**Orchard rover that finds fallen fruit**

**Who needs it and why**
- Orchard research groups want fallen persimmons and oranges found and mapped, so that they can be collected before they rot.
- Each customer orders one rover, later adds its own collecting arm, and mounts equipment differently. We expect 10 a year.

**What it must do**
- Photograph the ground under the next tree row, about 5 m to one side, and sense depth ahead, both from at least 650 mm up.
- Carry 32 kg of customer equipment on top, with 24 V and Ethernet to hand; mounting places must be movable.
- Work 5 hours of stop-and-go survey on one charge, from a 48 V supply.
- Drive forward at 2.5 m/s and turn on the spot.
- Climb and park on 15° of soil, loaded.
- Keep all wheels on the ground with one of them 30 mm above the others.
- Pass over fruit: 120 mm free under the middle at all times.

**Limits**
- At most 700 mm wide, 900 long and 1,000 high.
- At most 100 kg without customer equipment.
- Rain, splashes, mud; 0 to 35 °C.

**Safety and service**
- Stop button to ISO 13850, and a radio stop. It brakes by itself if the supply fails, yet a dead rover can be rolled to the van.
- A wheel drive can be changed on the farm with hand tools.

**Money**
- 30,000 euros a rover for parts and labour; at most 1,000 euros of tooling in all.

**Maker**
- A small machine builder with machining, sheet metal, welding, printing and electronics benches. Suppliers offer castings, mouldings, extrusions, gears, heat treatment, coating and circuit boards.

# The design

## What slope, soil and turning ask of a wheel

I size for 120 kg: an upper estimate of 88 kg for the rover, plus 32 kg. I estimate the loaded centre of gravity at 340 mm up and 205 mm ahead of the rear axle.

- **15° climb:** gravity takes 120 × 9.81 × sin 15° = 305 N, and soil drag at 0.1 another 114 N. On the 117.5 mm wheel radius that is 49 N m. The rear pair carries three quarters of the weight, so each rear wheel needs about 18.5 N m.
- **Turning on the spot:** a wheel carries 294 N on average and scrubs sideways. It needs at most friction × 294 × 229/233.5 × 0.1175 = 34 N m at a friction of 1, and 17 to 24 on soil.
- **Bump:** I take three times the level rear wheel load of 325 N.

## Choosing the running gear

| Question | Chosen | Alternative | Why it loses |
|---|---|---|---|
| Turning | two sides at different speeds | steered wheels | four more driven axes, against the cost aim |
| Driven wheels | four | two, with castors | 49/2 = 25 N m each on the climb, above the drive's rating |
| Motor's place | in the hub | in the chassis | each sprung wheel would need a chain or jointed shaft besides, with its own seals |
| Gearing | 10 to 1 | direct drive | the motor gives 2 N m; the climb needs 18.5 |
| Wheel mounting | sprung arms | rigid axles | a wheel lifts when one stands 30 mm high |
| Battery | lithium iron phosphate, 7.2 kg | lead-acid | 720 Wh at 35 Wh/kg is 21 kg, which takes 88 kg to 101 |

## A sealed gearbox inside each wheel

A 12-tooth sun drives three 54-tooth planets on fixed pins, and they turn a 120-tooth ring. The output is 2 × 10 × 0.94 = 18.8 N m rated and 36 peak. At 2,400 rpm the wheel makes 240 rpm, or 2.95 m/s.

The ring's roots are drawn as a standard cutter leaves them, narrowed by its rounded tip and 0.07 mm deeper for the backlash; square corners would need a special cutter. The flanks stay true to 48.51 mm from the axle, and the planets touch them only to 48.46.

At peak, each sun tooth in mesh takes 3.9/0.0048/3 = 271 N. On module 0.8 and 10 mm width that is about 110 MPa at the root, easy for hardened 42CrMo4. The flanks govern: 190 × 2.5 × √(271/96 × 5.5/4.5) = 880 MPa, so their hardness and life have to be worked out. The servo drive gives 15 A and 30 A peak; the motor takes 12.5 and 24.

The wheel runs on a 90 × 115 bearing round the motor housing and a 6004 on a stub beyond the planets, 111.5 mm apart. The tyre's middle lies between them, so neither bearing hangs outside the load. Bump and side scrub together put up to 0.85 kN on one of them.

A spring-applied 2 N m brake on the rotor shaft holds 20 N m at the wheel. Four hold 80 N m; the loaded rover asks 36 on 15° and 47 on 20°.

## Arms, shafts and springs

Each 12 mm arm is 199 mm long and swings from 3.5° droop to 10° bump. The wheel drops 11 mm and rises 33. Two 20 mm shafts cross the chassis, and each carries a left and a right arm. In a bump the wheel and the shock absorber tilt an arm with about 130 N m, and side scrub can raise that to 210. Its bushes, 48 mm between centres, then take up to 4.7 kN each, or 16 MPa.

Rear springs are 29 N/mm and front ones 18, because the rear carries more. With one wheel 30 mm high, each front wheel moves about 9 mm from rest, inside its droop.

## Carrying cameras, cabinet and a later arm

An open frame of slotted 40 × 40 profile, 570 × 450, lets each customer bolt on anywhere. A welded frame would need new holes for every order. Side brackets carry the frame straight to the ends of the pivot shafts.

A post at the front holds the cameras at about 750 and 763 mm. The colour camera looks right and 8° down, so its axis meets the ground 750/tan 8° = 5.3 m away. A top rail ties the post to the cabinet at the rear.

## Pieces, materials and processes

At ten a year, moulds and castings would break the tooling limit. Apart from springs and circuit boards, every piece of our own is therefore cut, folded, machined or printed.

| Pieces | Material | Process | What it asks of the shape |
|---|---|---|---|
| Chassis pan | stainless 304 | laser, fold, weld on shock bars | relief notches where bends meet; pivot holes reamed after welding |
| Side brackets, control panel, wheel discs, battery hatch | stainless 304 | laser | flat |
| Shock bars and bosses | stainless 304 | turning | screw seats sunk 10 mm, so threads take no bending |
| Pivot shafts, seal tracks | stainless 420 | sawing or turning, grinding; tracks hardened first | ground faces without shoulders |
| Swing arms, door frame | 6061 | laser blank, milling | flat plate |
| Housings, arm caps, carriers, hub shells and covers, rims, sleeves, collars | 6061 | turning, some milling | related seats cut in one holding |
| Rotor shafts | 7075 | turning, milling | a square for the brake |
| Gears, planet pins, stub discs | 42CrMo4 | turning; gears hobbed, the ring's inner teeth shaped with a standard cutter; hardened, ground | ground seats on the gears |
| Deck, plates, bead rings | 6061 | laser, some tapping | flat |
| Deck posts, packers, risers | 6061 | sawing | square ends |
| Cabinet, battery tray, small brackets | 5052 | laser, fold | one bend radius to a piece |
| Frame, post, top rail | 6063 profile | sawing | square ends |
| Body covers | PA12 | powder printing, paint | two halves, to fit the printer |
| Springs | spring steel | winding | closed ends |
| Gaskets, pads | foam | laser | flat |
| Encoder and stop boards | FR4 | etching | |

Bought: motors, brakes, bearings, seals, dampers, tyres, batteries, drives, computers, cameras, switches, hinges, latches and fasteners.

## Water out, heat out

Sponge profile squeezed from 6 to 4 mm seals roof, deck edges and cabinet door. The pan drains downward, so its battery and braking resistor are sealed units. The cabinet's 63 W leave by a 25 m³/h filter fan: 63/(1.2 × 1,005 × 25/3,600) = 7.5 K rise if the walls carry none away. Sun adds to that. The closed bay over the deck has no fan: how warm its drives and computer get at 35 °C is still to be calculated.

## Power, stops and leads

The electronics draw 75 W; driving adds 130 W for two fifths of the time. That makes 127 W, and 720/127 = 5.7 hours.

Stop button, radio stop and charging interlock break both channels of a bought safety relay. It opens the contactor and the drives' torque-off lines, and the brakes fall in. A tow lead in the charging inlet releases them while its button is held. It comes with each rover, as does the 24 V, 2 Ah battery that feeds it.

Each hub has one 9 mm lead. It is clipped to the arm, loops near the pivot, where movement is least, and ends in a plug under the deck. Cabinet leads enter by glands, split ones where a USB plug must pass.

## Assembly and service

1. Weld the shock bars into the pan; fit shafts, inner collars and battery tray.
2. Build and test each hub, bolt it to its arm, and slide the corner on to its shaft.
3. Fit the deck with its electronics, then roof plate, frame and side brackets.
4. Fit the cabinet, battery, covers, control panel, cameras and wheels.

A wheel comes off with six M5 screws and leaves the gearbox shut. A hub comes off with its plug, one clip and six M6 screws.

## Check against the brief

| Target | Verdict |
|---|---|
| 700 × 900 × 1,000 mm | met: 614 × 806 × 890 |
| 100 kg | met by estimate: 83 kg, 88 at most; to be weighed |
| 32 kg on top | to be tested at the frame's corners; the frame is laid out for 315 N |
| 5 h, 48 V | to be tested: 5.7 h by estimate with a warm pack, less near 0 °C or when the customer's equipment draws on it; steady driving gives 3.5. 5 h take 635 Wh: if the maker's figure at 0 °C is lower, a larger pack is needed |
| 2.5 m/s | met: 2.95 |
| Turn on the spot | met on soil, in short turns: a rear wheel asks 24 × 325/294 = 27 N m and 4 for drag, against 36 peak; to be tested on a gripping floor: at a friction of 1 a rear wheel grips with 325 × 0.1175 = 38 N m in all, and scrubbing sideways uses part of that, which leaves about 30 for the motor to give |
| Climb 15° | to be tested: 18.5 N m against 18.8. Equipment 200 mm further back asks 49 × 0.87/2 = 21: the motor's heating must be calculated for it, or a stronger one fitted |
| Park on 15° | met: 80 N m against 36 |
| One wheel 30 mm high | met with the equipment near the frame's middle: 9 of 11 mm droop used; with it 200 mm back and 150 aside, the far front arm reaches its droop stop, but the chassis then tilts on the other three springs and about 80 N stay on that wheel; with it at a rear corner, to be tested |
| 120 mm under the middle | met at rest: 168, under the resistor's screws; at full bump 135 less the tyres' squash, which may take 15 and is to be measured |
| Views 5 m aside and ahead, from 650 mm | met: 5.3 m aside; the lower lens is still about 705 mm up at full bump |
| 24 V and Ethernet, movable mounts | met: free leads beside the right rail |
| Rain, mud, 0 to 35 °C | to be tested |
| Stops, ISO 13850 | circuit provided; to be tested. If the supply fails, springs close the brakes: met, 80 N m against 36. The free 24 V lead branches off before the contactor and stays live after a stop: a cut-off for the customer's arm isn't in the model yet and must be added |
| Rolling when dead | to be tested: the rover alone can't do it, and needs the tow lead and small battery that come with it. Their 24 × 2 = 48 Wh hold the four 10 W brakes open for 48/40 = 1.2 hours; on level soil the loaded rover then asks a push of 120 × 9.81 × 0.1 = 118 N, besides the gears' drag |
| Drive changed on the farm | to be tested |
| 30,000 euros; 1,000 tooling | not costed; served by the absence of moulds and by bought electronics; parts and hours are to be priced before release |

Trade-offs, and what stays open:

- On 20° the rear wheels need about 25 N m, which only peak torque gives, for a short time.
- The brakes can stop the loaded rover at 80/0.1175/120 = 5.7 m/s². Rolling backward down a steep slope, that can lift the front, so reverse is held to 1 m/s. With the equipment 200 mm further back, the centre of gravity moves 32/120 × 200 = 53 mm, and on 15° the front lifts from 9.81 × cos 15° × 152/340 = 4.2 m/s²; the rear motors' peak alone gives 2 × 36/0.1175/120 = 5.1. The base computer therefore sets the drives to hold the rear pair's forward torque to 50 N m in all, or 50/0.1175/120 = 3.5 m/s², which covers the climb's 49 N m only while drag stays at 0.1 or the front wheels help. In a turn on the spot only one of the two pushes forward, and it keeps its 36 N m. Equipment mounted higher may need a lower limit, too low for the climb: its greatest height has to be worked out and put to the buyer. Once the front is light only the rear brakes grip, and they give 2 × 20/0.1175/120 = 2.8 m/s².
- The hubs have no breather, so warming and cooling work on their seals, and can draw water in. They need a membrane vent, which the model lacks, or proof that the seals hold without.
- The battery comes out only after the front cover; daily charging uses the inlet.

The model doesn't yet have the tow lead and its small battery.

design.py (build123d, millimetres) builds the pieces and their assembly, and ends with product, the parts list, where each made piece names the folder of its shop programs. Its other words: bodies: what moves as one, the first standing still; joins: how the copies of a body hold; joints: a tree, each at 0 in the pose drawn; stops: copies that meet at the end of a range; loops: pins that close a linkage; couples: gears, screws, belts and cables; followers: pushed along until they touch; rolls: how it runs on the floor; springs: their two ends; cables: drawn only; order: each copy with the way it comes from, and how far; show: about six seconds of the product at work; along: threaded on before the wire is fixed; bends: pressed aside as the other moves; carries: the load of its use; yearly: how many are made in a year; spec: the ratings, loads, sizes and flows of such a product; drives: what moves each axis; tools: tool points with their payload. Part 1 of 5:

FILE: design.py
"""Orchard rover that finds fallen fruit: a skid-steered base on four sprung, geared hub wheels
with a profile frame, an electronics cabinet and a camera post. x to the right, y forward, z up."""

import math

from build123d import *


LEAD = 0.5  # lead-in chamfer on turned ends and bores
CLEAR = {3: 3.4, 4: 4.5, 5: 5.5, 6: 6.6, 8: 9}  # clearance holes, ISO 273
PITCH = {3: 0.5, 4: 0.7, 5: 0.8, 6: 1, 8: 1.25, 16: 1.5, 17: 1, 20: 1.5, 50: 1.5}  # coarse threads; fine from M16
TAP_DRILL = {3: 2.5, 4: 3.3, 5: 4.2, 6: 5, 8: 6.8, 16: 14.5, 20: 18.5, 50: 48.5}
BUTTON_HEAD = {3: (5.7, 1.65, 2), 4: (7.6, 2.2, 2.5), 5: (9.5, 2.75, 3), 6: (10.5, 3.3, 4), 8: (14, 4.4, 5)}  # ISO 7380: across, high, key
CAP_HEAD = {3: (5.5, 3, 2.5), 4: (7, 4, 3), 5: (8.5, 5, 4)}  # ISO 4762: across, high, key
LOCK_NUT = {4: (7, 3.2, 5), 5: (8, 4.7, 6.2)}  # ISO 10511: across flats, hexagon, high
B6001, B6002, B6004, B61818 = (12, 28, 8), (15, 32, 9), (20, 42, 12), (90, 115, 13)  # ball bearings: bore, outside, width
SEAT_GRIP, SLIP = 0.015, 0.01  # bearing fits: turning outer rings in steel N7, tight inner rings k5, sliding rings g6 and H7
NECK_GRIP, STUB_GRIP = 0.07, 0.025  # the wheel bearings' outer rings, in aluminium, stay tight to 70 deg C and are set in retaining compound too
BOND = 0.03  # play of a seat that is filled with retaining compound
LOCK_PIN_D, LOCK_PIN_BORE = 3, 1.8  # slotted spring pins, ISO 8752

# Running gear
WHEELBASE = 458
TYRE_D, TYRE_W, RIM_D = 235, 137, 140  # the width is between bead ring and wheel disc
TYRE_BORE = 136.5  # the beads are stretched over the rim
TYRE_CROWN, TYRE_SHOULDER, TYRE_WALL = 6, 20, 6
LUGS, LUG_H, LUG_W, LUG_SWEEP, LUG_INSET = 16, 7, 13, 36, 1.5
AXLE_Y, AXLE_Z = WHEELBASE / 2, TYRE_D / 2
PIVOT_Y, PIVOT_Z = 48, 200
DROOP, BUMP = -3.5, 10  # degrees that an arm drops and rises from where the rover's own weight sets it
CORNERS = {"rear right": (1, -1), "rear left": (-1, -1), "front right": (1, 1), "front left": (-1, 1)}

# Swing arm and its pivot
ARM_X, ARM_T = 140, 12
ARM_L = math.hypot(AXLE_Y - PIVOT_Y, PIVOT_Z - AXLE_Z)
ARM_RISE = math.atan2(PIVOT_Z - AXLE_Z, AXLE_Y - PIVOT_Y)
ARM_HUB_R, ARM_PIVOT_R = 52, 32
ARM_BORE, SPIGOT_L, PILOT_H = 56, 11, 2
ARM_BOLT_R, ARM_BOLT_PHASE, BOLTS = 38, 30, 6
HUB_CABLE_D, OUTLET_R, OUTLET_SLOT = 9, 35, (10, 44)  # the hub's lead leaves toward the pivot, through a slot from the arm's bore: wide, and its end
CLIP_AT, CLIP_W, CLIP_T, CLIP_SCREW = 112, 10, 1, 11  # the lead's clip on the arm's inner face, and its screw under the lead
ARM_LEAN = math.degrees(math.acos((ARM_HUB_R - ARM_PIVOT_R) / ARM_L))  # where the straight edges leave the two ends
ARM_EYE = (73, 30)  # where the shock absorber bears
CAP_D, CAP_T, CAP_THREAD = 55.8, 3, 50  # the cap is a screw plug in the motor housing, and passes the arm's bore with it
CAP_PINS, CAP_ROOM = (30, 4, 2.5), (42, 7)  # holes for a pin spanner: apart, across, deep; the hollow for the encoder's leads
CAP_GROOVE_D, CAP_SEAT = 47.6, [(50.8, 3.5), (CAP_THREAD, 7)]  # groove and bore for an O-ring 47 x 2, ISO 3601, and the housing's thread
SHAFT_D, SHAFT_PLAY, SHAFT_TAP = 20, 0.05, 20
SLEEVE_D, SLEEVE_L, SLEEVE_X, SLEEVE_BORE = 36, 63, 128.5, 23
SLEEVE_FLANGE_D, SLEEVE_FLANGE_T, SLEEVE_BOLT_R, SLEEVE_BOLTS = 60, 6, 24, 4
COLLAR_D, COLLAR_L = 36, 31.8

# Planetary stage with a fixed carrier, 10 to 1
MODULE, PRESSURE, SHIFT, BACKLASH = 0.8, 20, 0.4, 0.05
SUN_TEETH, PLANET_TEETH, RING_TEETH, PLANETS = 12, 54, 120, 3
PLANET_R = MODULE * (SUN_TEETH + PLANET_TEETH) / 2
GEAR_W, RING_D = 10, 108
SUN_SHANK_D, SUN_SHANK_L, SUN_SEAT = 8, 24, 18  # a sliding fit: the pinion is turned until the cross holes meet
SUN_PIN_AT, SUN_PIN_L = 5, 16  # from the shank's end
RING_PINS, RING_PIN_L, RING_PIN_DEEP = 3, 5, 1.75  # pins in the cover key the ring
RING_SLOT, RING_SLOT_R = (3, LOCK_PIN_D + 0.05, 7), 1.25  # open slots that slide over them: deep, wide, long
PIN_D, PIN_SEAT, PIN_COLLAR_H, PIN_END_D, PIN_THREAD_L, SHIM_T = 10, 10, 7, 8, 7, 1

# Hub. Each turned piece is a list of (diameter, length) from its inboard end, and a third size is a cone that leads in
MAGNET_D, MAGNET_H = 6, 3
ENCODER_ROOM, ENCODER_D, ENCODER_FLAT, ENCODER_BOLT_R = 23, 46, 15, 18
ENCODER_PLUG_X, HALL_PLUG_Y, ENCODER_PLUG_H = 10, -7, 3
LEAD_HOLE_D, LEAD_SEAT, LEAD_BUSH = 10, (12, 10), (12.6, 10.4)  # the lead is sealed by a rubber bush, which its seat and the arm squeeze
SIGNAL_HOLE_D, SIGNAL_HOLE_R, LEAD_WAY = 8, 20, (12, 8, 23, 34.5)  # a slot under the brake leads on to the encoder: wide, deep, from and to
BRAKE_D, BRAKE_L, BRAKE_BORE, BRAKE_BOLT_R, BRAKE_BOLTS = 70, 19, 40, 31, 3  # spring-applied brake on the rotor shaft
BRAKE_DISC_D, BRAKE_DISC_T, BRAKE_PLATE_T, BRAKE_PLAY = 54, 4, 2, 0.2
BRAKE_DISC_AT = BRAKE_L - BRAKE_PLATE_T - BRAKE_PLAY / 2 - BRAKE_DISC_T  # at the outboard end, so that the disc is on the square before the tail bearing meets its seat
BRAKE_SQUARE, BRAKE_SQUARE_L, BRAKE_CONE, BRAKE_DISC_LEAD = 30, 18, 7, 1
ROTOR_PILOT_D = 62.4  # this land goes ahead of the magnets through the stator's bore, and keeps them off it
BOARD_T, BOARD_GAP, BOARD_HOLE = 1.6, 5, 3.2
HOUSING_D, STATOR_SEAT = 102, 32
TRACK_D, TRACK_BORE, TRACK_L, TRACK_CONE = 90, 86, 17, (87.6, 3)  # the seal's hard track: its cone enters the lip from the air side
CARRIER_T, CARRIER_BOLT_R = 12, 47
ROTOR_FLOAT, STUB_SHIM_T = 0.2, 0.5  # the shim is picked to leave the wheel 0.05 to 0.15 of end float
HOUSING_OUTSIDE = [(ARM_BORE - 0.03, SPIGOT_L), (TRACK_BORE + 0.05, TRACK_L), (B61818[0] + SLIP, B61818[2]), (96, 4), (HOUSING_D, 52)]
HOUSING_INSIDE = [(TAP_DRILL[CAP_THREAD], ENCODER_ROOM), (22, 4), (B6001[1] + SLIP, B6001[2]), (82, 30), (85.05, STATOR_SEAT)]
ROTOR_OUTSIDE = [(B6001[0] + SLIP, 14), (16, 1.5), (38, 24.5, BRAKE_CONE), (ROTOR_PILOT_D, 2), (50.97, 27), (19, 8), (B6002[0] + SLIP, B6002[2])]
CARRIER_OUTSIDE = [(85.02, PILOT_H), (HOUSING_D, CARRIER_T)]
CARRIER_INSIDE = [(B6002[1] + SLIP, 12 + ROTOR_FLOAT), (26, 2 - ROTOR_FLOAT)]
PIN_OUTSIDE = [(PIN_D + 0.03, PIN_SEAT), (16, PIN_COLLAR_H), (B6001[0] - SLIP, 8.8), (PIN_END_D - 0.02, 13.7)]
PLANET_INSIDE = [(25, GEAR_W - B6001[2]), (B6001[1] - SEAT_GRIP, B6001[2])]
RING_OUTSIDE = [(RING_D - BOND, GEAR_W)]
STUB_T = 8
STUB_OUTSIDE = [(72, STUB_T), (25, 7 - STUB_SHIM_T), (B6004[0] - SLIP, 11 + STUB_SHIM_T)]
NOSE_D, NOSE_L, SHELL_D, SHELL_BORE, SEAL_LIP = 120, 11, 132, 116, 2
LAND_D, LAND_L, BOSS_LAND_D, RIM_PLAY, RIM_FLANGE_T = 136, 15, 112, 0.1, 11  # the rim slides on to a land of the shell and one of the cover
SHELL_OUTSIDE = [(NOSE_D, NOSE_L), (LAND_D - RIM_PLAY, LAND_L), (SHELL_D, 101)]
SHELL_INSIDE = [(TRACK_D + 2, SEAL_LIP), (110, 13), (B61818[1] - NECK_GRIP, B61818[2]), (SHELL_BORE, 99)]  # the lip before the seal is a labyrinth
SHELL_MOUTH = (0.7, 2)  # 20 degree lead-in for the O-ring: across, along
RIM_INSIDE = [(LAND_D, LAND_L + 1), (SHELL_D + 1, TYRE_W - LAND_L - 1 - RIM_FLANGE_T), (BOSS_LAND_D, RIM_FLANGE_T)]
COVER_T, COVER_FLANGE_T, GROOVE_AT, GROOVE_D, GROOVE_W = 21, 7, 18, 112.8, 2.65  # groove for an O-ring 112 x 2, ISO 3601
COVER_OUTSIDE = [(SHELL_BORE - 0.05, 26), (SHELL_D, COVER_FLANGE_T), (BOSS_LAND_D - RIM_PLAY, COVER_T - COVER_FLANGE_T)]
COVER_INSIDE = [(RING_D, GEAR_W), (100, 16), (B6004[1] - STUB_GRIP, B6004[2]), (35, 2), (0, 7)]
CAP_OUTSIDE = [(CAP_D, CAP_T), (CAP_THREAD, 9)]
SLEEVE_OUTSIDE = [(SLEEVE_D - 0.03, ARM_X + ARM_T - SLEEVE_X), (SLEEVE_FLANGE_D, SLEEVE_FLANGE_T), (SLEEVE_D, SLEEVE_X + SLEEVE_L - ARM_X - ARM_T - SLEEVE_FLANGE_T)]
BEAD_D, BEAD_T, BEAD_BOLT_R = 156, 3, 64.5
DISC_D, DISC_T, RIM_BOLT_R, DISC_BOLT_R, DISC_PHASE, WHEEL_PHASE = 154, 2, 62, 39, 30, 15
HUB_TAP = {3: 7, 4: 10, 5: 10, 6: 15}  # depth of the blind threads


def length(steps):
    return sum(step[1] for step in steps)


# Where the hub's pieces begin, from the rover's middle plane
HOUSING_X = ARM_X + ARM_T - SPIGOT_L
MOUTH_X = HOUSING_X + length(HOUSING_OUTSIDE)
STATOR_X = MOUTH_X - STATOR_SEAT
FLOOR_X = HOUSING_X + ENCODER_ROOM
ROTOR_X = HOUSING_X + length(HOUSING_INSIDE[:3]) - ROTOR_OUTSIDE[0][1]
BRAKE_X = HOUSING_X + length(HOUSING_INSIDE[:3])
CARRIER_FACE_X = MOUTH_X + CARRIER_T
GEAR_X = CARRIER_FACE_X + PIN_COLLAR_H + B6001[2] - GEAR_W
STUB_X = GEAR_X + GEAR_W + SHIM_T
SHELL_X = ARM_X + ARM_T + 2
RIM_X = SHELL_X + NOSE_L
DISC_X = RIM_X + TYRE_W

# Shock absorber
SHOCK_X, SHOCK_TOP = 120, (140, 298)  # upper eye: from the middle, above the ground
SHOCK_FOOT = (AXLE_Y - ARM_EYE[0] * math.cos(ARM_RISE) + ARM_EYE[1] * math.sin(ARM_RISE), AXLE_Z + ARM_EYE[0] * math.sin(ARM_RISE) + ARM_EYE[1] * math.cos(ARM_RISE))
EYE_D, EYE_W, EYE_PIN, EYE_ROOM = 17, 19.6, 10, 20
DAMPER_D, DAMPER_FROM, DAMPER_TO, DAMPER_BORE, DAMPER_HEAD, PISTON_H, ROD_D = 27, 12, 62, 21, 16, 8, 8
SEAT_T, PRELOAD_H, SEAT_FROM, ROD_SEAT = 4, 6, 16, 30
SPRING_D, SPRING_COILS = 38, 6
SPRING_WIRE, SPRING_SAG = {"rear": 5, "front": 4.5}, 9  # 29 and 18 N/mm: the rover's own weight shortens each spring by about the sag
BUMPER = [(20, 12), (15, 10)]  # cellular buffer on the rod; it takes the last third of the bump travel
BAR_D, BAR_L, BAR_TAP = 20, 2 * SHOCK_X - EYE_ROOM, 16
EYE_SINK, BOSS_D = 10, 18  # each shoulder screw is sunk in steel, so that its thread takes no bending
EYE_SEAT = [(EYE_PIN + SLIP, EYE_SINK)]
BOSS_NUT = (17, 28, 5)  # lock nut KM3, DIN 981: thread, across, high
BOSS_OUTSIDE = [(24, ARM_X - SHOCK_X - EYE_ROOM / 2), (BOSS_D + 0.04, ARM_T - 2.5), (BOSS_NUT[0], BOSS_NUT[2] + 3.5)]


def eye_distance(swing):
    """Between the eyes of a shock absorber, with its arm raised by swing degrees."""
    c, s = math.cos(math.radians(swing)), math.sin(math.radians(swing))
    y, z = SHOCK_FOOT[0] - PIVOT_Y, SHOCK_FOOT[1] - PIVOT_Z
    return math.dist(SHOCK_TOP, (PIVOT_Y + y * c - z * s, PIVOT_Z + y * s + z * c))


SHOCK_L = eye_distance(0)
STROKE, REBOUND = SHOCK_L - eye_distance(BUMP), eye_distance(DROOP) - SHOCK_L
SPRING_L = SHOCK_L - SEAT_FROM - PRELOAD_H - ROD_SEAT

# Chassis pan
PAN_T, PAN_R, PAN_HALF = 3, 4, 95
PAN_FLOOR_Z, PAN_KNEE_Z, PAN_TOP_Z = 170, 222, 322
PAN_FLOOR_Y, PAN_RAKE = 228, 60
PAN_END_Y = PAN_FLOOR_Y + (PAN_KNEE_Z - PAN_FLOOR_Z) / math.tan(math.radians(PAN_RAKE))
PAN_FLANGE_X, SEAM, RELIEF = 121, 0.5, 4  # SEAM: gap of a box corner; RELIEF: notch where two bends meet
GLAND_HOLE, SPLIT_GLAND_HOLE = 16.2, 25.3
DECK_SCREWS = [(sx * 110, y) for sx in (-1, 1) for y in (-213, -40, 40, 213)]
RESISTOR, RESISTOR_Y = (145, 60, 30), -188  # the braking resistor gives its heat to the pan's floor

# Battery: it is drawn out forward from its tray, through a hatch in the pan's front end
BATTERY, BATTERY_Z, BATTERY_PLAY = (155, 316, 68), 213, 0.5
BATTERY_SOCKET, BATTERY_PLUG, BATTERY_GRIP = (40, 18, 8), (44, 22, 24), (90, 14, 16, 54)  # across, high, out; the finger grip, and its height
FOAM_T, FOAM_GAP, SEAL_W = 6, 4, 7  # foam pads and seals, the gap that they are squeezed to, and the seals' width
GASKET_T, GASKET_GAP = 3, 2  # flat foam gaskets
BATTERY_Y = PAN_END_Y - FOAM_GAP - BATTERY[1] / 2
TRAY_T, TRAY_L, TRAY_LIP, TRAY_STOP, TRAY_SCREWS_Y, TRAY_STANDOFF = 2, 245, 14, (100, 30), (-25, 165), 14
TRAY_HALF, TRAY_H, TRAY_Y = BATTERY[0] / 2 + BATTERY_PLAY, BATTERY[2] + 2 * BATTERY_PLAY, BATTERY_Y - BATTERY[1] / 2
BATTERY_MIDDLE_Z = BATTERY_Z + BATTERY[2] / 2
HATCH, HATCH_T, HATCH_Z, HATCH_WINDOW, PAD, PAD_X = (182, 73), 2, 249, (48, 26), (16, 52), 60
HATCH_SCREWS = [(sx * 85, z) for sx in (-1, 1) for z in (234, 274)]

# Electronics deck. Units: case across, along and high, and its places
DECK_T = 5
DECK_Z = PAN_TOP_Z + DECK_T
DECK_EDGE, DECK_R = [(134, -260), (134, -300), (148, -300), (168, -262), (168, 152), (116, 260)], 5
DECK_SEAL_Y = (-280, 257)  # a sponge strip on each side edge closes the gap to the shell
DECK_SLOT, DECK_SLOT_Y, GROMMET_T, GROMMET_LIP = (50, 22), 241, 1, 2
HUB_SOCKET_AT, HUB_STUD, HUB_SOCKET = (136, 17), (20, 8), (24, 23, 22)  # M23 sockets under the deck, near the arms' pivots: thread and its length; across flats, across, high
HUB_PLUG, HUB_PLUG_GRIP, HUB_PLUG_AXIS, HUB_PLUG_BOOT = [(28, 22), (26, 28)], 12, 36, [(22, 38), (14, 50)]  # the boot's steps end so far from the socket's axis
RESISTOR_GLAND = (-14, -221)
EAR, EAR_T, PLUG = 10, 3.5, (24, 6, 10)  # fixing ears and sockets of the cased units
UNITS = {
    "Servo drive": ((50, 80, 28), [(36, 97), (-36, 97), (108, 97), (-108, 97)]),
    "Base computer": ((115, 96, 40), [(-68, -143)]),
    "Router": ((70, 50, 26), [(55, -178)]),
    "Base converter": ((70, 56, 32), [(-56, -48)]),
    "Braking chopper": ((70, 44, 26), [(-56, 20)]),
    "Inertial unit": ((26, 26, 16), [(-128, -62)]),
    "Contactor": ((37, 69, 28), [(37, 192)]),
    "Bus block": ((56, 30, 28), [(-30, 191)]),
    "Main fuse": ((30, 58, 26), [(91, 181)]),
    "Fuse block": ((44, 28, 24), [(-101, 188)]),
    "Radio stop": ((26, 24, 20), [(127, -140)]),
}
RELAY, RELAY_AT, END_STOP = (22.5, 99, 114), (16, -78), (9.5, 50, 35)  # the safety relay lies on its side, on an upright piece of top-hat rail
RELAY_BRACKET, RELAY_FOOT_HOLES, RELAY_RAIL_HOLES = (24, 36, 38), [(-16, -11), (-16, 11)], (16, 30)  # foot, width and height
LEAD_PLUG, HARNESS_PLUG, HARNESS_AT = (12, 8, 30), (52, 14, 14), (-58, 270)  # plugs of the data leads; in-line plug behind the control panel
PORTS = {"inertial": ("Base computer", -28), "left signal": ("Base computer", -11), "right signal": ("Base computer", 6), "network": ("Base computer", 23), "camera": ("Base computer", 40),
         "computer": ("Router", -19), "panel": ("Router", -2)}  # along each unit's rear socket, with free deck behind them
STOP_BOARD, STOP_BOARD_AT, STOP_BOARD_HOLES, STOP_PLUG_H = (104, 60), (52, 17), (96, 52), 7
STOP_BOARD_PLUGS = {"computer": (-37, -24), "panel": (-11, -24), "relay": (19, -24), "supply": (-38, 24), "precharge": (36, 24),
                    "front left": (-24, 24), "rear left": (-10, 24), "rear right": (4, 24), "front right": (18, 24)}
# The harness runs pin for pin from the control panel to the stop board. Each contact has neighbouring pins, on these nets
HARNESS = {"key": ("+12V", "KEYED"), "right stop block": ("S11", "RUN1"), "left stop block": ("S21", "RUN2"), "restart": ("+12V", "HELD"), "computer": ("WAKE", "GND"), "inlet": ("PILOT", "TOW", "GND")}
POST_X, POST_YS, DECK_POST_D, DECK_POST_TAP = 143, (-292, -185, 35), 12, 14
POSTS = [(sx * POST_X, y) for sx in (-1, 1) for y in POST_YS]

# Body shell: flat faces with every edge rounded
BODY_HALF, BODY_END, BODY_LOW, BODY_TOP, BODY_R, BODY_WALL = 175, 318, 225, 390, 18, 3
TAIL_TOP_HALF, TAIL_LOW_HALF, TAIL_CORNER = 146, 119, 20
NOSE_HALF, NOSE_FROM, NOSE_DROP, NOSE_SLOPE_FROM = 85, 150, 37, 60
ARCH_Y, ARCH_Z, ARCH_R, ARCH_X = 205, 180, 110, 102
SKIRT_Y, BELLY_Y = 125, 261
BODY_SPLIT_Y = -20  # in two halves for the printer's room
SPLIT_FLANGE, SPLIT_GASKET_Z = 8, 316  # above the deck the halves meet in flanges this wide, on a gasket that begins just under it
PANEL_WINDOW = [(100, 257), (118, 285), (129, 345), (118, 356)]
PANEL_PAD_D, SWITCH_ROOM = 7, 1.5  # the panel is screwed down on pads that stand through its gasket; the window clears the main switch
NAV_CAMERA, NAV_CORNER, NAV_Z, NAV_BOLT_X, NAV_CABLE_D = (110, 60, 30), 6, 304, 40, 18  # obstacle camera in the nose
WELL_Y, WELL_TOP_Z = 253, PAN_TOP_Z - FOAM_GAP  # the wheel wells' splash walls, beside the pan's ends and under the deck
WELL_SEAL_X = {"rear": 172, "front": 124}  # sponge strips on pan and deck close their edges, out to the shell
ROOF_T, ROOF_HALF, ROOF_FROM, ROOF_TO, ROOF_R = 2, 157, -305, 56, 13
ROOF_Z = BODY_TOP + FOAM_GAP
DECK_POST_L = ROOF_Z - DECK_Z
POST_ROOM, OPENING_FROM = 7, -262  # the shell is open under the roof plate, so that its halves slide off past the posts
COVER_SCREWS = [(sx * 161, y) for sx in (-1, 1) for y in (-230, -100, 0, 110)]  # from below, through the deck into a ledge
LEDGE, PANEL_BOSS = (20, 20, 12), (9, 7)
LEDGE_LEAD, SEAL_RAMP, SPLIT_RAMP = 3, (5, 2), (3, 0.5)  # the ledges ride up on to the deck, and the top's edges under the roof seal
INSERT = {3: (4, 6), 5: (6, 8)}  # heat-set inserts: across, long

# Control panel: places are (x, z)
PANEL_T, PANEL_CORNER = 2, 7
PANEL_EDGE = [(116, 244), (142, 368)]
PANEL_SCREWS = [(-109, 251), (0, 251), (109, 251), (-132, 361), (0, 362), (132, 361)]
CONTROL_HOLE, BUTTON_HOLE, AERIAL_HOLE, KEY_NOTCH = 22.3, 16.2, 6.5, (3.2, 12.95)  # IEC 60947-5-1 panel holes
STOP_AT, MAIN_AT, KEY_AT = (0, 336), (104, 334), (-68, 305)
MAIN_BODY, MAIN_NECK, MAIN_STUD, MAIN_STUD_PITCH = (46, 32), (22, 16), (8, 16), 24  # the main switch: across and long
BUTTONS_AT = [(78, 274), (44, 274)]
DATA_AT, CHARGE_AT, POWER_AT = [(-104, 305), (-27, 303), (91, 297)], (27, 303), (0, 273)
AERIAL_X, AERIAL_Z, AERIAL_RISE, AERIAL_L, AERIAL_OUT = 57, 333, (33, 19), 168, 24
SOCKET_H, SOCKET_DEEP, SOCKET_KEY = 12, 22, (3, 1.5)
SOCKET_CODES = {"signal": (13, [90]), "Ethernet": (16, [0, 180]), "power": (19, [90]), "charge": (17.5, [30, 150, 270]), "hub": (20, [0])}  # bore and keys: no plug fits another's socket

# Top plate and frame
TOP_T, TOP_Z = 4, 430
TOP_EDGE = [(178, -322), (178, -165), (115, -45), (155, 20), (155, 50)]
RISER_D, RISER_WALL = 12, 2.5
RISER_H = TOP_Z - TOP_T - ROOF_Z - ROOF_T
PACKER, PACKER_L, PACKER_X = 20, 60, 148
PROFILE, SLOT, SLOT_LIP, SLOT_DEEP, SLOT_WIDE, SLOT_WALL, PROFILE_CORE, PROFILE_VOID = 40, 8, 4.5, 12.2, 21, 3, 6.8, 5.5  # slot 8 profile
FRAME_W, FRAME_L, FRAME_Z = 450, 570, 450
FRAME_TOP = FRAME_Z + PROFILE
CROSS_L, RAIL_TAP = FRAME_W - 2 * PROFILE, 20
GUSSET, GUSSET_W, GUSSET_T, GUSSET_WALL, GUSSET_HOLES = 76, 38, 6, 3, (22, 56)
BRACKET_T, BRACKET_TOP_HALF, BRACKET_KNEE_Z, BRACKET_FOOT_HALF, BRACKET_FOOT_Z = 3, 206, 468, 75, 183
BRACKET_WINDOW, BRACKET_SCREWS_Y, BRACKET_SPARE = [(58, 274), (112, 401)], (-180, -60, 60, 180), (120, 430, 5)

# Cabinet
CABINET_W, CABINET_D, CABINET_H, SHEET = 400, 160, 430, 2
CABINET_BACK_Y = -FRAME_L / 2
CABINET_FACE_Y = CABINET_BACK_Y - CABINET_D
CABINET_Z = FRAME_Z + CABINET_H / 2
RETURN_FLANGE, SIDE_FLANGE = 18, 24
RIVET_HOLE, RIVET_X, RIVET_Z, RIVET_FROM_EDGE, RIVET_FROM_BACK = 4.1, 138, 140, 10, 13
DOOR_W, DOOR_H, DOOR_R, DOOR_GAP = 350, 384, 8, 1
DOOR_T = 2.5
DOOR_FRAME, DOOR_FRAME_T, GASKET_IN = (391, 424), 6, (DOOR_W - 2 * SEAL_W, DOOR_H - 2 * SEAL_W)  # the gasket lies in this frame's rebate
REBATE = DOOR_T + FOAM_GAP - SHEET
ROOF_REACH = CABINET_D - SHEET - DOOR_FRAME_T
HINGE_X, HINGE_Z = (DOOR_W + DOOR_GAP) / 2, 122
HOOK_X, LATCH_RIVET_HOLE = -180, 3.3
LATCH_DRAW = 0.15  # the shut bail is stretched so far: the catch plate is slid taut in its slots with the lever 35 degrees open, and screwed tight
PULL, PULL_CUP, PULL_X, PULL_WALL = (37, 92, 2), (29, 84, 14), -128, 2
CABINET_BOLTS = [(x, (PROFILE - CABINET_H) / 2) for x in (-130, 0, 130)] + [(0, (CABINET_H - PROFILE) / 2)]  # (x, z) from its middle
BACK_GLANDS, SPLIT_GLANDS = [(168, -100), (168, -140), (-168, -70)], [(-168, 110), (-168, 155)]  # the split ones pass USB plugs
FLOOR_GLANDS_X, FLOOR_GLAND_Y = (75, 25, -22, -68, -130), -352
VENT, VENT_T, VENT_HOLE, VENT_Y, VENT_Z = 116, 8, 92, -85, 135  # filter fan low and outlet filter high in the left wall
VENT_DEEP, FAN_DEEP, FAN_D, FAN_HUB_D, LOUVRES, LOUVRE_GAP = 12, 43, 86, 36, 8, 5
BACKPLATE, BACKPLATE_T, BACKPLATE_HOLES, STANDOFF_D, STANDOFF_H = (280, 345), 5, (250, 315), 7.1, 10
VISION_COMPUTER, VISION_Z = (200, 140, 70), 75
DIN_W, DIN_H, DIN_BASE, DIN_L, DIN_Z, DIN_SCREW_X = 35, 7.5, 27, 240, -90, 105  # top-hat rail, EN 60715
DIN_UNITS = {"Terminal row": ((40, 60, 44), -78), "Fuse holder": ((36, 80, 62), -38), "Computer converter": ((40, 90, 100), 2), "Camera converter": ((32, 90, 90), 40), "Ethernet switch": ((30, 90, 75), 73)}

# Cameras and satellite receiver
POST_L = CABINET_H - 2 * PROFILE
MOUNT_T, MOUNT_R, MOUNT_TAB = 3, 4, 16
CAMERA_BOLT_Z, CAMERA_DIP, SHELF_Z, SHELF_FROM, SHELF_OUT, SHELF_IN = 712, 8, 22, -125, 58, 14
CAMERA, CAMERA_X, CAMERA_OUT, CAMERA_FOOT, CAMERA_BOLTS_X = (46, 29, 29), -13, 37, 4, (-26, 0)
LENS_OUTSIDE = [(25.4, 4), (30, 6), (35, 12), (33, 4), (35, 16), (33, 4), (36, 16), (42, 8), (49, 18)]  # C-mount, 1-32 UN
STEREO, STEREO_Z, STEREO_OUT, STEREO_BOLT_X, STEREO_TAB, STEREO_TAB_BOLTS = (175, 30, 32), 747, 24, 12, 57, (20, 45)
RECEIVER, RECEIVER_Y, PATCH, PATCH_Y = (84, 38, 15), 0, (38, 46, 10), 215

# Frameless motor
FRAMELESS_MOTOR_OD = 85  # stator's outer diameter
FRAMELESS_MOTOR_STACK = 23  # length of the lamination stack
FRAMELESS_MOTOR_LEN = 34  # stator's length over both end windings
FRAMELESS_MOTOR_GAP_D = 63  # stator's inner diameter
FRAMELESS_MOTOR_GAP = 0.6  # air gap between rotor and stator
FRAMELESS_MOTOR_BORE = 51  # rotor's bore
FRAMELESS_MOTOR_RIM = 2.2  # bare rim on the stack's end faces, outside the windings
FRAMELESS_MOTOR_SLOTS = 18  # stator slots
FRAMELESS_MOTOR_POLES = 20  # rotor poles
FRAMELESS_MOTOR_HALL = 3  # Hall sensors, hung from a board over the upper windings down to the rotor's magnets; 0 if none
FRAMELESS_MOTOR_BOARD = 2.5  # height that the sensor board adds at +z
FRAMELESS_MOTOR_WIRE = 2  # phase lead's outer diameter

# Shaft seal, DIN 3760
SHAFT_SEAL_D = TRACK_D  # shaft diameter
SHAFT_SEAL_OD = 110  # outer diameter, of the housing's bore
SHAFT_SEAL_W = 12  # width
SHAFT_SEAL_DUST = 1  # dust lips: 0 for type A, 1 for type AS

# Pivot bush
FLANGED_BUSH_BORE = 20  # shaft diameter
FLANGED_BUSH_OD = 23  # housing bore
FLANGED_BUSH_L = 16.5  # length in all, flange included
FLANGED_BUSH_FLANGE = 30  # flange diameter
FLANGED_BUSH_T = 1.5  # flange thickness
FLANGED_BUSH_CH = 1.2  # length of the lead-in outside

# Door hinge
TORQUE_HINGE_L = 40  # length along the pin
TORQUE_HINGE_W = 40  # width, open flat
TORQUE_HINGE_T = 5  # leaf thickness
TORQUE_HINGE_K = 11  # barrel diameter
TORQUE_HINGE_PIN = 5  # pin diameter
TORQUE_HINGE_HAND = -1  # 1 left: the fixed leaf at the left, seen from the front with the longer barrel at the bottom; -1 right
TORQUE_HINGE_SPLIT = 24.8  # length of the fixed leaf's barrel
TORQUE_HINGE_PX = 25  # screw pitch across the pin
TORQUE_HINGE_PY = 25  # screw pitch along the pin
TORQUE_HINGE_HOLE = 4.3  # screw hole
TORQUE_HINGE_SINK = 8.6  # countersink diameter

# Door latch
TOGGLE_LATCH_L = 60  # length shut, from the lever's tail to the bail's end
TOGGLE_LATCH_W = 20  # width over the bail
TOGGLE_LATCH_T = 1  # sheet thickness
TOGGLE_LATCH_XB = 22  # bail's outer end, from the lever's pivot
TOGGLE_LATCH_BAIL_T = 2  # bail's wire
TOGGLE_LATCH_BOW = (8, 18)  # the bow in each of its legs, high and long, which makes it a spring of 800 N/mm
TOGGLE_LATCH_ZP = 7  # lever's pivot above the base's back
TOGGLE_LATCH_ZB = 6.5  # bail's pivot above the base's back
TOGGLE_LATCH_RP = 5.5  # lever's height above its pivot
TOGGLE_LATCH_E = 6  # bail's pivot behind the lever's pivot
TOGGLE_LATCH_PIN = 3  # rivet diameter
TOGGLE_LATCH_BL = 33  # base's tail, from the lever's pivot
TOGGLE_LATCH_HX = [-10, -28]  # screw holes, from the lever's pivot
TOGGLE_LATCH_HOLE = 3.4  # screw hole
TOGGLE_LATCH_LOCK = 0  # padlock hole in the base's tongue; 0 for none

# Catch plate
TOGGLE_CATCH_PLATE_W = 20  # width
TOGGLE_CATCH_PLATE_T = 1  # sheet thickness
TOGGLE_CATCH_PLATE_LONG = 13.42  # length over all
TOGGLE_CATCH_PLATE_HOOK = 10  # hook's width; goes inside the bail
TOGGLE_CATCH_PLATE_ZB = 3.5  # middle of the bail above the back: lower than its pivot, so that it draws the door in
TOGGLE_CATCH_PLATE_BAR = TOGGLE_LATCH_BAIL_T  # wire that the hook takes
TOGGLE_CATCH_PLATE_HX = 8  # screw holes behind the bearing line
TOGGLE_CATCH_PLATE_PITCH = 11  # between the two screw holes
TOGGLE_CATCH_PLATE_HOLE = 3.4  # screw hole
TOGGLE_CATCH_PLATE_SET = 0.8  # the holes are slots, in which the plate is set so far either way
BAIL_L = TOGGLE_LATCH_XB + TOGGLE_LATCH_E - TOGGLE_LATCH_BAIL_T / 2
BAIL_DIP = math.degrees(math.asin((TOGGLE_LATCH_ZB - TOGGLE_CATCH_PLATE_ZB) / BAIL_L))
LATCH_REACH = round(BAIL_L * math.cos(math.radians(BAIL_DIP)) - TOGGLE_LATCH_E - TOGGLE_LATCH_BAIL_T / 2 + LATCH_DRAW, 1)  # from the lever's pivot to the hook

# Stop button
EMERGENCY_STOP_D = 22  # threaded body in the hole
EMERGENCY_STOP_COLLAR = 29.5  # collar diameter
EMERGENCY_STOP_COLLAR_H = 11  # collar height
EMERGENCY_STOP_HEAD = 30  # mushroom head diameter
EMERGENCY_STOP_HEAD_H = 19  # head height
EMERGENCY_STOP_RISE = 39  # head's top above the panel, without a key
EMERGENCY_STOP_TRAVEL = 5  # travel to the latch
EMERGENCY_STOP_KEY_D = 0  # lock barrel in the head, 0 for twist release
EMERGENCY_STOP_PANEL = 2  # panel thickness that it is drawn for
EMERGENCY_STOP_MAX_PANEL = 5  # thickest panel
EMERGENCY_STOP_NUT = 29  # fixing ring diameter
EMERGENCY_STOP_NUT_H = 6  # fixing ring height
EMERGENCY_STOP_DEEP = 47  # depth behind the panel's front, without solder tabs
EMERGENCY_STOP_BLOCK_W = 10  # width of one contact block
EMERGENCY_STOP_BLOCK_L = 38  # length of the contact blocks
EMERGENCY_STOP_BLOCKS = 2  # contact blocks side by side
EMERGENCY_STOP_SCREW = 5.5  # head of a terminal screw, turned from behind (0: solder tabs)
EMERGENCY_STOP_TERM_W = 0  # solder tab's width (0: screw terminals)
EMERGENCY_STOP_TERM_T = 0  # solder tab's thickness
EMERGENCY_STOP_TERM_L = 0  # solder tab's length

# Key switch
KEY_SELECTOR_SWITCH_BEZEL = 30  # bezel diameter
KEY_SELECTOR_SWITCH_RIM = 9  # bezel height above the panel
KEY_SELECTOR_SWITCH_FACE = 19  # diameter of the turning part in the bezel
KEY_SELECTOR_SWITCH_TALL = 42  # highest point above the panel
KEY_SELECTOR_SWITCH_DRAWN = 45
KEY_SELECTOR_SWITCH_PANEL = 2  # panel thickness that the nut is drawn for
KEY_SELECTOR_SWITCH_BLOCKS = 1  # contact blocks, side by side
KEY_SELECTOR_SWITCH_DEPTH = 45  # depth behind the panel's front, without wires

# Push button
PANEL_PUSH_BUTTON_BARREL = 16  # barrel thread, major diameter
PANEL_PUSH_BUTTON_HEAD = 18  # head diameter
PANEL_PUSH_BUTTON_HEAD_H = 2  # head height
PANEL_PUSH_BUTTON_BUTTON = 12  # button diameter
PANEL_PUSH_BUTTON_RAISE = 3  # how far the button stands above the head
PANEL_PUSH_BUTTON_TRAVEL = 2.5  # button travel
PANEL_PUSH_BUTTON_THREAD_L = 15  # threaded length behind the panel's front
PANEL_PUSH_BUTTON_DEPTH = 26  # depth behind the panel's front, without the tabs
PANEL_PUSH_BUTTON_TABS = [[-4.0, 0], [0, 0], [4.0, 0]]  # tabs' places, x and y
PANEL_PUSH_BUTTON_TAB_L = 7  # tab length
PANEL_PUSH_BUTTON_NUT = 18  # nut across flats
PANEL_PUSH_BUTTON_PANEL = 2  # panel thickness for which the nut is drawn
PANEL_PUSH_BUTTON_RING = []  # diameter of the light ring, on lit sizes

# Cable lug, 10 mm2 for M8
RING_TERMINAL_HOLE = 8.4  # hole in the palm
RING_TERMINAL_B = 12.5  # palm width
RING_TERMINAL_T = 2  # palm thickness
RING_TERMINAL_L = 27  # length overall
RING_TERMINAL_TUBE = 6.8  # tube diameter
RING_TERMINAL_BARREL = 9  # tube length for the crimp

UP = (Align.CENTER, Align.CENTER, Align.MIN)
DOWN = (Align.CENTER, Align.CENTER, Align.MAX)


# ---- Sketches and features that many pieces use

def stepped(steps, outward):
    """Corners (r, z) along a list of (diameter, length), with a lead-in on every edge that stands out."""
    points, z = [], 0
    for k, (d, long, *cone) in enumerate(steps):
        for end, other, way in ((z, k - 1, 1), (z + long, k + 1, -1)):
            rise = outward * (d - steps[other][0]) / 2 if 0 <= other < len(steps) else math.inf
            lead = cone[0] if cone and way > 0 else min(LEAD, 0.4 * rise) if d and rise > 0 else 0
            points += [(d / 2 - outward * lead, end), (d / 2, end + way * lead)][::way] if lead else [(d / 2, end)]
        z += long
    return points


def section(outside, inside=None):
    """Half section of a turned piece about z."""
    with BuildSketch(Plane.XZ) as half:
        Polygon(*stepped(outside, 1), *reversed(stepped(inside or [(0, length(outside))], -1)), align=None)
    return half.sketch


def outline(right_half, radius, plane=Plane.XY):
    """A symmetric outline with round corners, from the corners of its right half."""
    with BuildSketch(plane) as shape:
        Polygon(*right_half, *[(-x, y) for x, y in reversed(right_half)], align=None)
        fillet(shape.vertices(), radius)
    return shape.sketch


def band(middle, thickness, radius, plane):
    """Section of bent sheet along its middle line, with this inside radius."""
    with BuildSketch(plane) as strip:
        with BuildLine():
            FilletPolyline(*middle, radius=radius + thickness / 2)
        trace(line_width=thickness)
    return strip.sketch


def drill(d, depth):
    Cylinder(d / 2, depth, align=DOWN, mode=Mode.SUBTRACT)


def tap(size, depth):
    """A blind thread, drilled four pitches deeper."""
    drill(size, depth)
    drill(TAP_DRILL[size], depth + 4 * PITCH[size])


def flank(teeth, shift, backlash, low, high, count):
    """(radius, half angle in degrees) up an involute tooth, from radius low to high."""
    pitch, pressure = MODULE * teeth / 2, math.radians(PRESSURE)
    base = pitch * math.cos(pressure)
    half = (MODULE * (math.pi / 2 + 2 * shift * math.tan(pressure)) - backlash) / (2 * pitch) + math.tan(pressure) - pressure
    start = max(low, base)
    radii = [start + (high - start) * k / (count - 1) for k in range(count)]
    return [(r, math.degrees(half - math.tan(math.acos(base / r)) + math.acos(base / r))) for r in radii]


def polar(r, degrees):
    return r * math.cos(math.radians(degrees)), r * math.sin(math.radians(degrees))


def tip_d(teeth, shift):
    return MODULE * (teeth + 2 + 2 * shift)


def gear(teeth, shift, plane):
    """Outline of a spur gear, with a tooth on x."""
    root = MODULE * (teeth / 2 - 1.25 + shift)
    side = flank(teeth, shift, BACKLASH, root, tip_d(teeth, shift) / 2, 5)
    (foot, wide), (tip, narrow), step = side[0], side[-1], 360 / teeth
    with BuildLine() as tooth:
        for way in (-1, 1):
            Spline(*[polar(r, way * a) for r, a in side])
            if foot > root:
                Line(polar(root, way * wide), polar(foot, way * wide))
        Line(polar(tip, -narrow), polar(tip, narrow))
        Line(polar(root, wide), polar(root, step - wide))
    return plane * Face(Wire([edge.rotate(Axis.Z, k * step) for k in range(teeth) for edge in tooth.edges()]))


def ring_teeth():
    """Corners of the ring gear's toothed hole, with a tooth on x. A standard cutter is fed deeper for the backlash, and its rounded tip narrows each root."""
    root = MODULE * (RING_TEETH / 2 + 1.25 - SHIFT) + BACKLASH / 2 / math.tan(math.radians(PRESSURE))
    side = [*flank(RING_TEETH, -SHIFT, -BACKLASH, MODULE * (RING_TEETH / 2 - 1 - SHIFT), root - 0.3 * MODULE, 3), (root, math.degrees(0.2 * MODULE / root))]
    return [polar(r, 360 * (k + 0.5) / RING_TEETH + way * a) for k in range(RING_TEETH) for way in (-1, 1) for r, a in side[::-way]]


# ---- Swing arm

def arm_outline():
    (ax, ay), (bx, by) = polar(ARM_HUB_R, ARM_LEAN), polar(ARM_PIVOT_R, ARM_LEAN)
    with BuildSketch() as shape:
        Circle(ARM_HUB_R)
        with Locations((ARM_L, 0)):
            Circle(ARM_PIVOT_R)
        Polygon((ax, -ay), (ARM_L + bx, -by), (ARM_L + bx, by), (ax, ay), align=None)
    return shape.sketch


def make_swing_arm():
    with BuildPart() as arm:
        extrude(arm_outline(), amount=ARM_T / 2, both=True)
        Hole(ARM_BORE / 2)
        with Locations((ARM_L, 0)):
            Hole(SLEEVE_D / 2)
        with Locations(ARM_EYE):
            Hole(BOSS_D / 2)
        chamfer([e for e in arm.edges().filter_by(GeomType.CIRCLE) if e.is_closed], LEAD)
        with PolarLocations(ARM_BOLT_R, BOLTS, ARM_BOLT_PHASE):
            Hole(CLEAR[6] / 2)
        with Locations((ARM_L, 0)), PolarLocations(SLEEVE_BOLT_R, SLEEVE_BOLTS, 45):
            Hole(5 / 2)
        with Locations((CLIP_AT, -CLIP_SCREW)):
            Hole(4 / 2)
        with BuildSketch():  # the hub's plug passes the bore, and its lead slips in here
            SlotOverall(2 * OUTLET_SLOT[1], OUTLET_SLOT[0])
            Rectangle(2 * OUTLET_SLOT[1], ARM_BORE, align=(Align.MAX, Align.CENTER), mode=Mode.SUBTRACT)
        extrude(amount=ARM_T, both=True, mode=Mode.SUBTRACT)
    return arm.part


def make_cable_clip():
    """P-clip round a cable along z; its tab hangs down x."""
    r = HUB_CABLE_D / 2
    with BuildPart() as clip:
        with BuildSketch():
            Circle(r + CLIP_T)
            with Locations((0, r)):
                Rectangle(CLIP_SCREW + CLIP_W / 2, CLIP_T, align=Align.MIN)
            Circle(r, mode=Mode.SUBTRACT)
        extrude(amount=CLIP_W / 2, both=True)
        with Locations(Plane.XZ), Locations((CLIP_SCREW, 0)):
            Hole(CLEAR[4] / 2)
    return clip.part


def make_arm_cap():
    with BuildPart() as cap:
        revolve(section(CAP_OUTSIDE), Axis.Z)
        with BuildSketch(Plane.XZ), Locations((CAP_GROOVE_D / 2, CAP_T)):
            Rectangle(CAP_D - CAP_GROOVE_D, GROOVE_W, align=Align.MIN)
        revolve(axis=Axis.Z, mode=Mode.SUBTRACT)
        with Locations((0, 0, length(CAP_OUTSIDE))):
            drill(*CAP_ROOM)
        with Locations(Plane.YX), GridLocations(0, CAP_PINS[0], 1, 2):
            drill(*CAP_PINS[1:])
    return cap.part


def make_pivot_sleeve():
    with BuildPart() as sleeve:
        revolve(section(SLEEVE_OUTSIDE, [(SLEEVE_BORE, SLEEVE_L)]), Axis.Z)
        with PolarLocations(SLEEVE_BOLT_R, SLEEVE_BOLTS, 45):
            Hole(CLEAR[5] / 2)
    return sleeve.part


def make_pivot_shaft():
    with BuildPart() as shaft:
        Cylinder((SHAFT_D - SHAFT_PLAY) / 2, FRAME_W)
        with Locations(Plane.XY.offset(FRAME_W / 2), Plane.YX.offset(FRAME_W / 2)):
            tap(8, SHAFT_TAP)
    return shaft.part


def make_pivot_collar():
    with BuildPart() as collar:
        revolve(section([(COLLAR_D, COLLAR_L)], [(SHAFT_D, COLLAR_L)]), Axis.Z)
        with Locations(Plane((COLLAR_D / 2, 0, COLLAR_L / 2), z_dir=(1, 0, 0))):
            drill(6, COLLAR_D / 2)
    return collar.part


def make_shock_bar():
    with BuildPart() as bar:
        revolve(section([(BAR_D, BAR_L)], [*EYE_SEAT, (0, BAR_L - 2 * EYE_SINK), *EYE_SEAT]), Axis.Z)
        with Locations(Plane.XY.offset(BAR_L - EYE_SINK), Plane.YX.offset(-EYE_SINK)):
            tap(8, BAR_TAP)
    return bar.part


def make_shock_boss():
    with BuildPart() as boss:
        revolve(section(BOSS_OUTSIDE, [*EYE_SEAT, (0, length(BOSS_OUTSIDE) - EYE_SINK)]), Axis.Z)
        Hole(8 / 2)
    return boss.part


def make_coil_spring(end="rear"):
    with BuildPart() as spring:
        Cylinder(SPRING_D / 2, SPRING_L, align=UP)
        Hole(SPRING_D / 2 - SPRING_WIRE[end])
    return spring.part


def make_front_coil_spring():
    return make_coil_spring("front")


def make_bumper():
    with BuildPart() as bumper:
        revolve(section(BUMPER, [(ROD_D, length(BUMPER))]), Axis.Z)
    return bumper.part


def make_damper_body():
    with BuildPart() as body:
        Cylinder(EYE_D / 2, EYE_W, rotation=(0, 90, 0))
        Cylinder(EYE_D / 2 - 1, DAMPER_FROM, align=UP)
        with Locations((0, 0, DAMPER_FROM)):
            Cylinder(DAMPER_D / 2, DAMPER_TO - DAMPER_FROM, align=UP)
        with Locations((0, 0, DAMPER_HEAD)):  # the ends of this bore stop the piston; the rebound buffer is left out
            Cylinder(DAMPER_BORE / 2, STROKE + REBOUND + PISTON_H, align=UP, mode=Mode.SUBTRACT)
            Cylinder(ROD_D / 2 + 0.03, DAMPER_TO, align=UP, mode=Mode.SUBTRACT)
        Cylinder(EYE_PIN / 2 + 0.03, EYE_W, rotation=(0, 90, 0), mode=Mode.SUBTRACT)
    return body.part

def make_damper_rod():
    piston = DAMPER_HEAD + STROKE
    with BuildPart() as rod:
        with Locations((0, 0, piston)):
            Cylinder(DAMPER_BORE / 2 - 0.03, PISTON_H, align=UP)
            Cylinder(ROD_D / 2, SHOCK_L - piston, align=UP)
        with Locations((0, 0, SHOCK_L - ROD_SEAT)):
            Cylinder(SPRING_D / 2, SEAT_T, align=UP)
            Cylinder(EYE_D / 2 - 1, ROD_SEAT, align=UP)
        with Locations((0, 0, SHOCK_L)):
            Cylinder(EYE_D / 2, EYE_W, rotation=(0, 90, 0))
            Cylinder(EYE_PIN / 2 + 0.03, EYE_W, rotation=(0, 90, 0), mode=Mode.SUBTRACT)
    return rod.part


# ---- Hub motor

HOUSING_BORES = [CAP_SEAT[0], (HOUSING_INSIDE[0][0], ENCODER_ROOM - CAP_SEAT[0][1]), *HOUSING_INSIDE[1:]]


def make_motor_housing():
    floor, (wide, deep, start, end) = length(HOUSING_INSIDE[:3]), LEAD_WAY
    with BuildPart() as housing:
        revolve(section(HOUSING_OUTSIDE, HOUSING_BORES), Axis.Z)
        with Locations(Plane.YX):
            drill(CAP_THREAD, length(CAP_SEAT))
        with Locations(Plane.YX.offset(-SPIGOT_L)), PolarLocations(ARM_BOLT_R, BOLTS, ARM_BOLT_PHASE - 90):
            tap(6, HUB_TAP[6])
        with Locations((0, 0, length(HOUSING_OUTSIDE))), PolarLocations(CARRIER_BOLT_R, BOLTS, 30):
            tap(4, HUB_TAP[4])
        with Locations(Plane.YX.offset(-ENCODER_ROOM)), PolarLocations(ENCODER_BOLT_R, 2):
            tap(3, HUB_TAP[3])
        with Locations((0, 0, floor)), PolarLocations(BRAKE_BOLT_R, BRAKE_BOLTS):
            tap(3, HUB_TAP[3])
        with Locations(Plane.YX.offset(-SPIGOT_L)), Locations((0, -OUTLET_R)):
            drill(*LEAD_SEAT)
            drill(LEAD_HOLE_D, floor - SPIGOT_L)
        with Locations((-SIGNAL_HOLE_R, 0, floor)):
            drill(SIGNAL_HOLE_D, floor - ENCODER_ROOM)
        with BuildSketch(Plane.XY.offset(floor)), Locations((-(start + end) / 2, 0)):
            SlotCenterToCenter(end - start, wide)
        extrude(amount=-deep, mode=Mode.SUBTRACT)
    return housing.part


def make_lead_bush():
    with BuildPart() as bush:
        revolve(section([LEAD_BUSH], [(HUB_CABLE_D, LEAD_BUSH[1])]), Axis.Z)
    return bush.part


SEAL_TRACK = [(TRACK_D / 2 - LEAD, 0), (TRACK_D / 2, LEAD), (TRACK_D / 2, TRACK_L - TRACK_CONE[1]), (TRACK_CONE[0] / 2, TRACK_L)]


def make_seal_track():
    with BuildPart() as track:
        with BuildSketch(Plane.XZ):
            Polygon(*SEAL_TRACK, *reversed(stepped([(TRACK_BORE, TRACK_L)], -1)), align=None)
        revolve(axis=Axis.Z)
    return track.part


def make_brake_body():
    """Magnet, sprung armature and end plate, round the room for the disc."""
    with BuildPart() as brake:
        revolve(section([(BRAKE_D, BRAKE_L)], [(BRAKE_BORE, BRAKE_L)]), Axis.Z)
        with Locations((0, 0, BRAKE_L - BRAKE_PLATE_T)):
            drill(BRAKE_DISC_D + 2, BRAKE_DISC_T + BRAKE_PLAY)
        with PolarLocations(BRAKE_BOLT_R, BRAKE_BOLTS):
            Hole(CLEAR[3] / 2)
    return brake.part


def make_brake_disc():
    with BuildPart() as disc:
        with BuildSketch():
            Circle(BRAKE_DISC_D / 2)
            RectangleRounded(BRAKE_SQUARE + 0.1, BRAKE_SQUARE + 0.1, 3, mode=Mode.SUBTRACT)
        extrude(amount=BRAKE_DISC_T)
        chamfer(disc.faces().sort_by(Axis.Z)[-1].inner_wires()[0].edges(), BRAKE_DISC_LEAD)
    return disc.part


def make_rotor_shaft():
    with BuildPart() as shaft:
        revolve(section(ROTOR_OUTSIDE), Axis.Z)
        with BuildSketch(Plane.XY.offset(length(ROTOR_OUTSIDE[:2]))):  # the square that turns the brake's disc
            Circle(BRAKE_BORE / 2)
            Rectangle(BRAKE_SQUARE, BRAKE_SQUARE, mode=Mode.SUBTRACT)
        extrude(amount=BRAKE_SQUARE_L, mode=Mode.SUBTRACT)
        with Locations(Plane.YX):
            drill(MAGNET_D + 0.1, MAGNET_H)
        with Locations((0, 0, length(ROTOR_OUTSIDE))):
            drill(SUN_SHANK_D, SUN_SEAT)
            drill(SUN_SHANK_D - 0.2, SUN_SEAT + 2)
        with Locations(Plane.YZ), Locations((0, length(ROTOR_OUTSIDE) - SUN_SEAT + SUN_PIN_AT)):
            Hole(LOCK_PIN_D / 2)
    return shaft.part


def make_sun_pinion():
    with BuildPart() as sun:
        revolve(section([(SUN_SHANK_D - BOND, SUN_SHANK_L + 1)]), Axis.Z)
        extrude(gear(SUN_TEETH, SHIFT, Plane.XY.offset(SUN_SHANK_L)), amount=GEAR_W + 1, dir=(0, 0, 1))
        with Locations(Plane.YZ), Locations((0, SUN_PIN_AT)):
            Hole(LOCK_PIN_D / 2)
    return sun.part


def make_planet_carrier():
    with BuildPart() as carrier:
        revolve(section(CARRIER_OUTSIDE, CARRIER_INSIDE), Axis.Z)
        with PolarLocations(PLANET_R, PLANETS):
            Hole(PIN_D / 2)
        with PolarLocations(CARRIER_BOLT_R, BOLTS, 30):
            Hole(CLEAR[4] / 2)
    return carrier.part


def make_planet_pin():
    with BuildPart() as pin:
        revolve(section(PIN_OUTSIDE), Axis.Z)
    return pin.part


def make_planet_gear():
    with BuildPart() as planet:
        extrude(gear(PLANET_TEETH, -SHIFT, Plane.XY), amount=GEAR_W, dir=(0, 0, 1))
        with BuildSketch(Plane.XZ):
            Polygon((0, 0), *stepped(PLANET_INSIDE, -1), (0, GEAR_W), align=None)
        revolve(axis=Axis.Z, mode=Mode.SUBTRACT)
    return planet.part


def make_stub_disc():
    with BuildPart() as stub:
        revolve(section(STUB_OUTSIDE), Axis.Z)
        with PolarLocations(PLANET_R, PLANETS):
            Hole(PIN_END_D / 2)
    return stub.part


RING_PIN_SEATS = [Plane((*polar(RING_D / 2 - RING_PIN_DEEP, a), GEAR_W / 2), z_dir=polar(1, a)).location for a in range(0, 360, 360 // RING_PINS)]


def make_ring_gear():
    with BuildPart() as ring:
        revolve(section(RING_OUTSIDE), Axis.Z)
        with BuildSketch():
            Polygon(*ring_teeth(), align=None)
        extrude(amount=GEAR_W, mode=Mode.SUBTRACT)
        with BuildSketch(Plane.XY.offset(GEAR_W)), PolarLocations(RING_D / 2, RING_PINS):
            RectangleRounded(2 * RING_SLOT[0], RING_SLOT[1], RING_SLOT_R)
        extrude(amount=-RING_SLOT[2], mode=Mode.SUBTRACT)
    return ring.part


SHELL_BORES = [*stepped(SHELL_INSIDE, -1)[:-2], (SHELL_BORE / 2, length(SHELL_INSIDE) - SHELL_MOUTH[1]), (SHELL_BORE / 2 + SHELL_MOUTH[0], length(SHELL_INSIDE))]


def make_hub_shell():
    with BuildPart() as shell:
        with BuildSketch(Plane.XZ):
            Polygon(*stepped(SHELL_OUTSIDE, 1), *reversed(SHELL_BORES), align=None)
        revolve(axis=Axis.Z)
        with Locations(Plane.YX.offset(-NOSE_L)), PolarLocations(BEAD_BOLT_R, BOLTS, 90):
            tap(4, HUB_TAP[4])
        with Locations((0, 0, length(SHELL_OUTSIDE))), PolarLocations(RIM_BOLT_R, BOLTS):
            tap(4, HUB_TAP[4])
    return shell.part


def make_hub_cover():
    with BuildPart() as cover:
        revolve(section(COVER_OUTSIDE, COVER_INSIDE), Axis.Z)
        with BuildSketch(Plane.XZ), Locations((GROOVE_D / 2, GROOVE_AT)):
            Rectangle(SHELL_D - GROOVE_D, GROOVE_W, align=Align.MIN)
        revolve(axis=Axis.Z, mode=Mode.SUBTRACT)
        with PolarLocations(RIM_BOLT_R, BOLTS):
            Hole(CLEAR[4] / 2)
        with Locations((0, 0, length(COVER_OUTSIDE))), PolarLocations(DISC_BOLT_R, BOLTS, DISC_PHASE):
            tap(5, HUB_TAP[5])
        with Locations(*RING_PIN_SEATS):
            Cylinder(LOCK_PIN_D / 2, 2 * RING_PIN_L, align=UP, mode=Mode.SUBTRACT)
    return cover.part


def make_wheel_rim():
    with BuildPart() as rim:
        revolve(section([(RIM_D, TYRE_W)], RIM_INSIDE), Axis.Z)
        with Locations((0, 0, TYRE_W)), PolarLocations(RIM_BOLT_R, BOLTS):
            drill(4, RIM_FLANGE_T)
    return rim.part


def make_bead_ring():
    with BuildPart() as ring:
        Cylinder(BEAD_D / 2, BEAD_T, align=UP)
        Hole(NOSE_D / 2 + 0.3)
        with PolarLocations(BEAD_BOLT_R, BOLTS):
            Hole(CLEAR[4] / 2)
    return ring.part


def make_wheel_disc():
    with BuildPart() as disc:
        Cylinder(DISC_D / 2, DISC_T, align=UP)
        with PolarLocations(RIM_BOLT_R, BOLTS):
            Hole(CLEAR[4] / 2)
        with PolarLocations(DISC_BOLT_R, BOLTS, DISC_PHASE):
            Hole(CLEAR[5] / 2)
    return disc.part


def make_encoder_board():
    with BuildPart() as board:
        with BuildSketch():
            Circle(ENCODER_D / 2)
            with Locations((-ENCODER_FLAT, 0)):  # the encoder's leads pass here
                Rectangle(ENCODER_D, ENCODER_D, align=(Align.MAX, Align.CENTER), mode=Mode.SUBTRACT)
            with PolarLocations(ENCODER_BOLT_R, 2, 90):
                Circle(BOARD_HOLE / 2, mode=Mode.SUBTRACT)
        extrude(amount=BOARD_T)
    return board.part


def tyre_section(top, inset=0, bore=TYRE_BORE):
    """Section of the tyre, crowned to the radius top, with its side walls moved in by inset."""
    side = TYRE_W / 2 - inset
    shoulder, wall = (top - TYRE_CROWN, side - TYRE_SHOULDER), top - TYRE_CROWN - TYRE_SHOULDER
    with BuildSketch(Plane.XZ) as shape:
        with BuildLine():
            crown = ThreePointArc((shoulder[0], -shoulder[1]), (top, 0), shoulder)
            for way in (1, -1):
                TangentArc((shoulder[0], way * shoulder[1]), (wall, way * side), tangent=way * (crown % (way > 0)))
            Polyline((wall, -side), (bore / 2, -side), (bore / 2, side), (wall, side))
        make_face()
    return shape.sketch
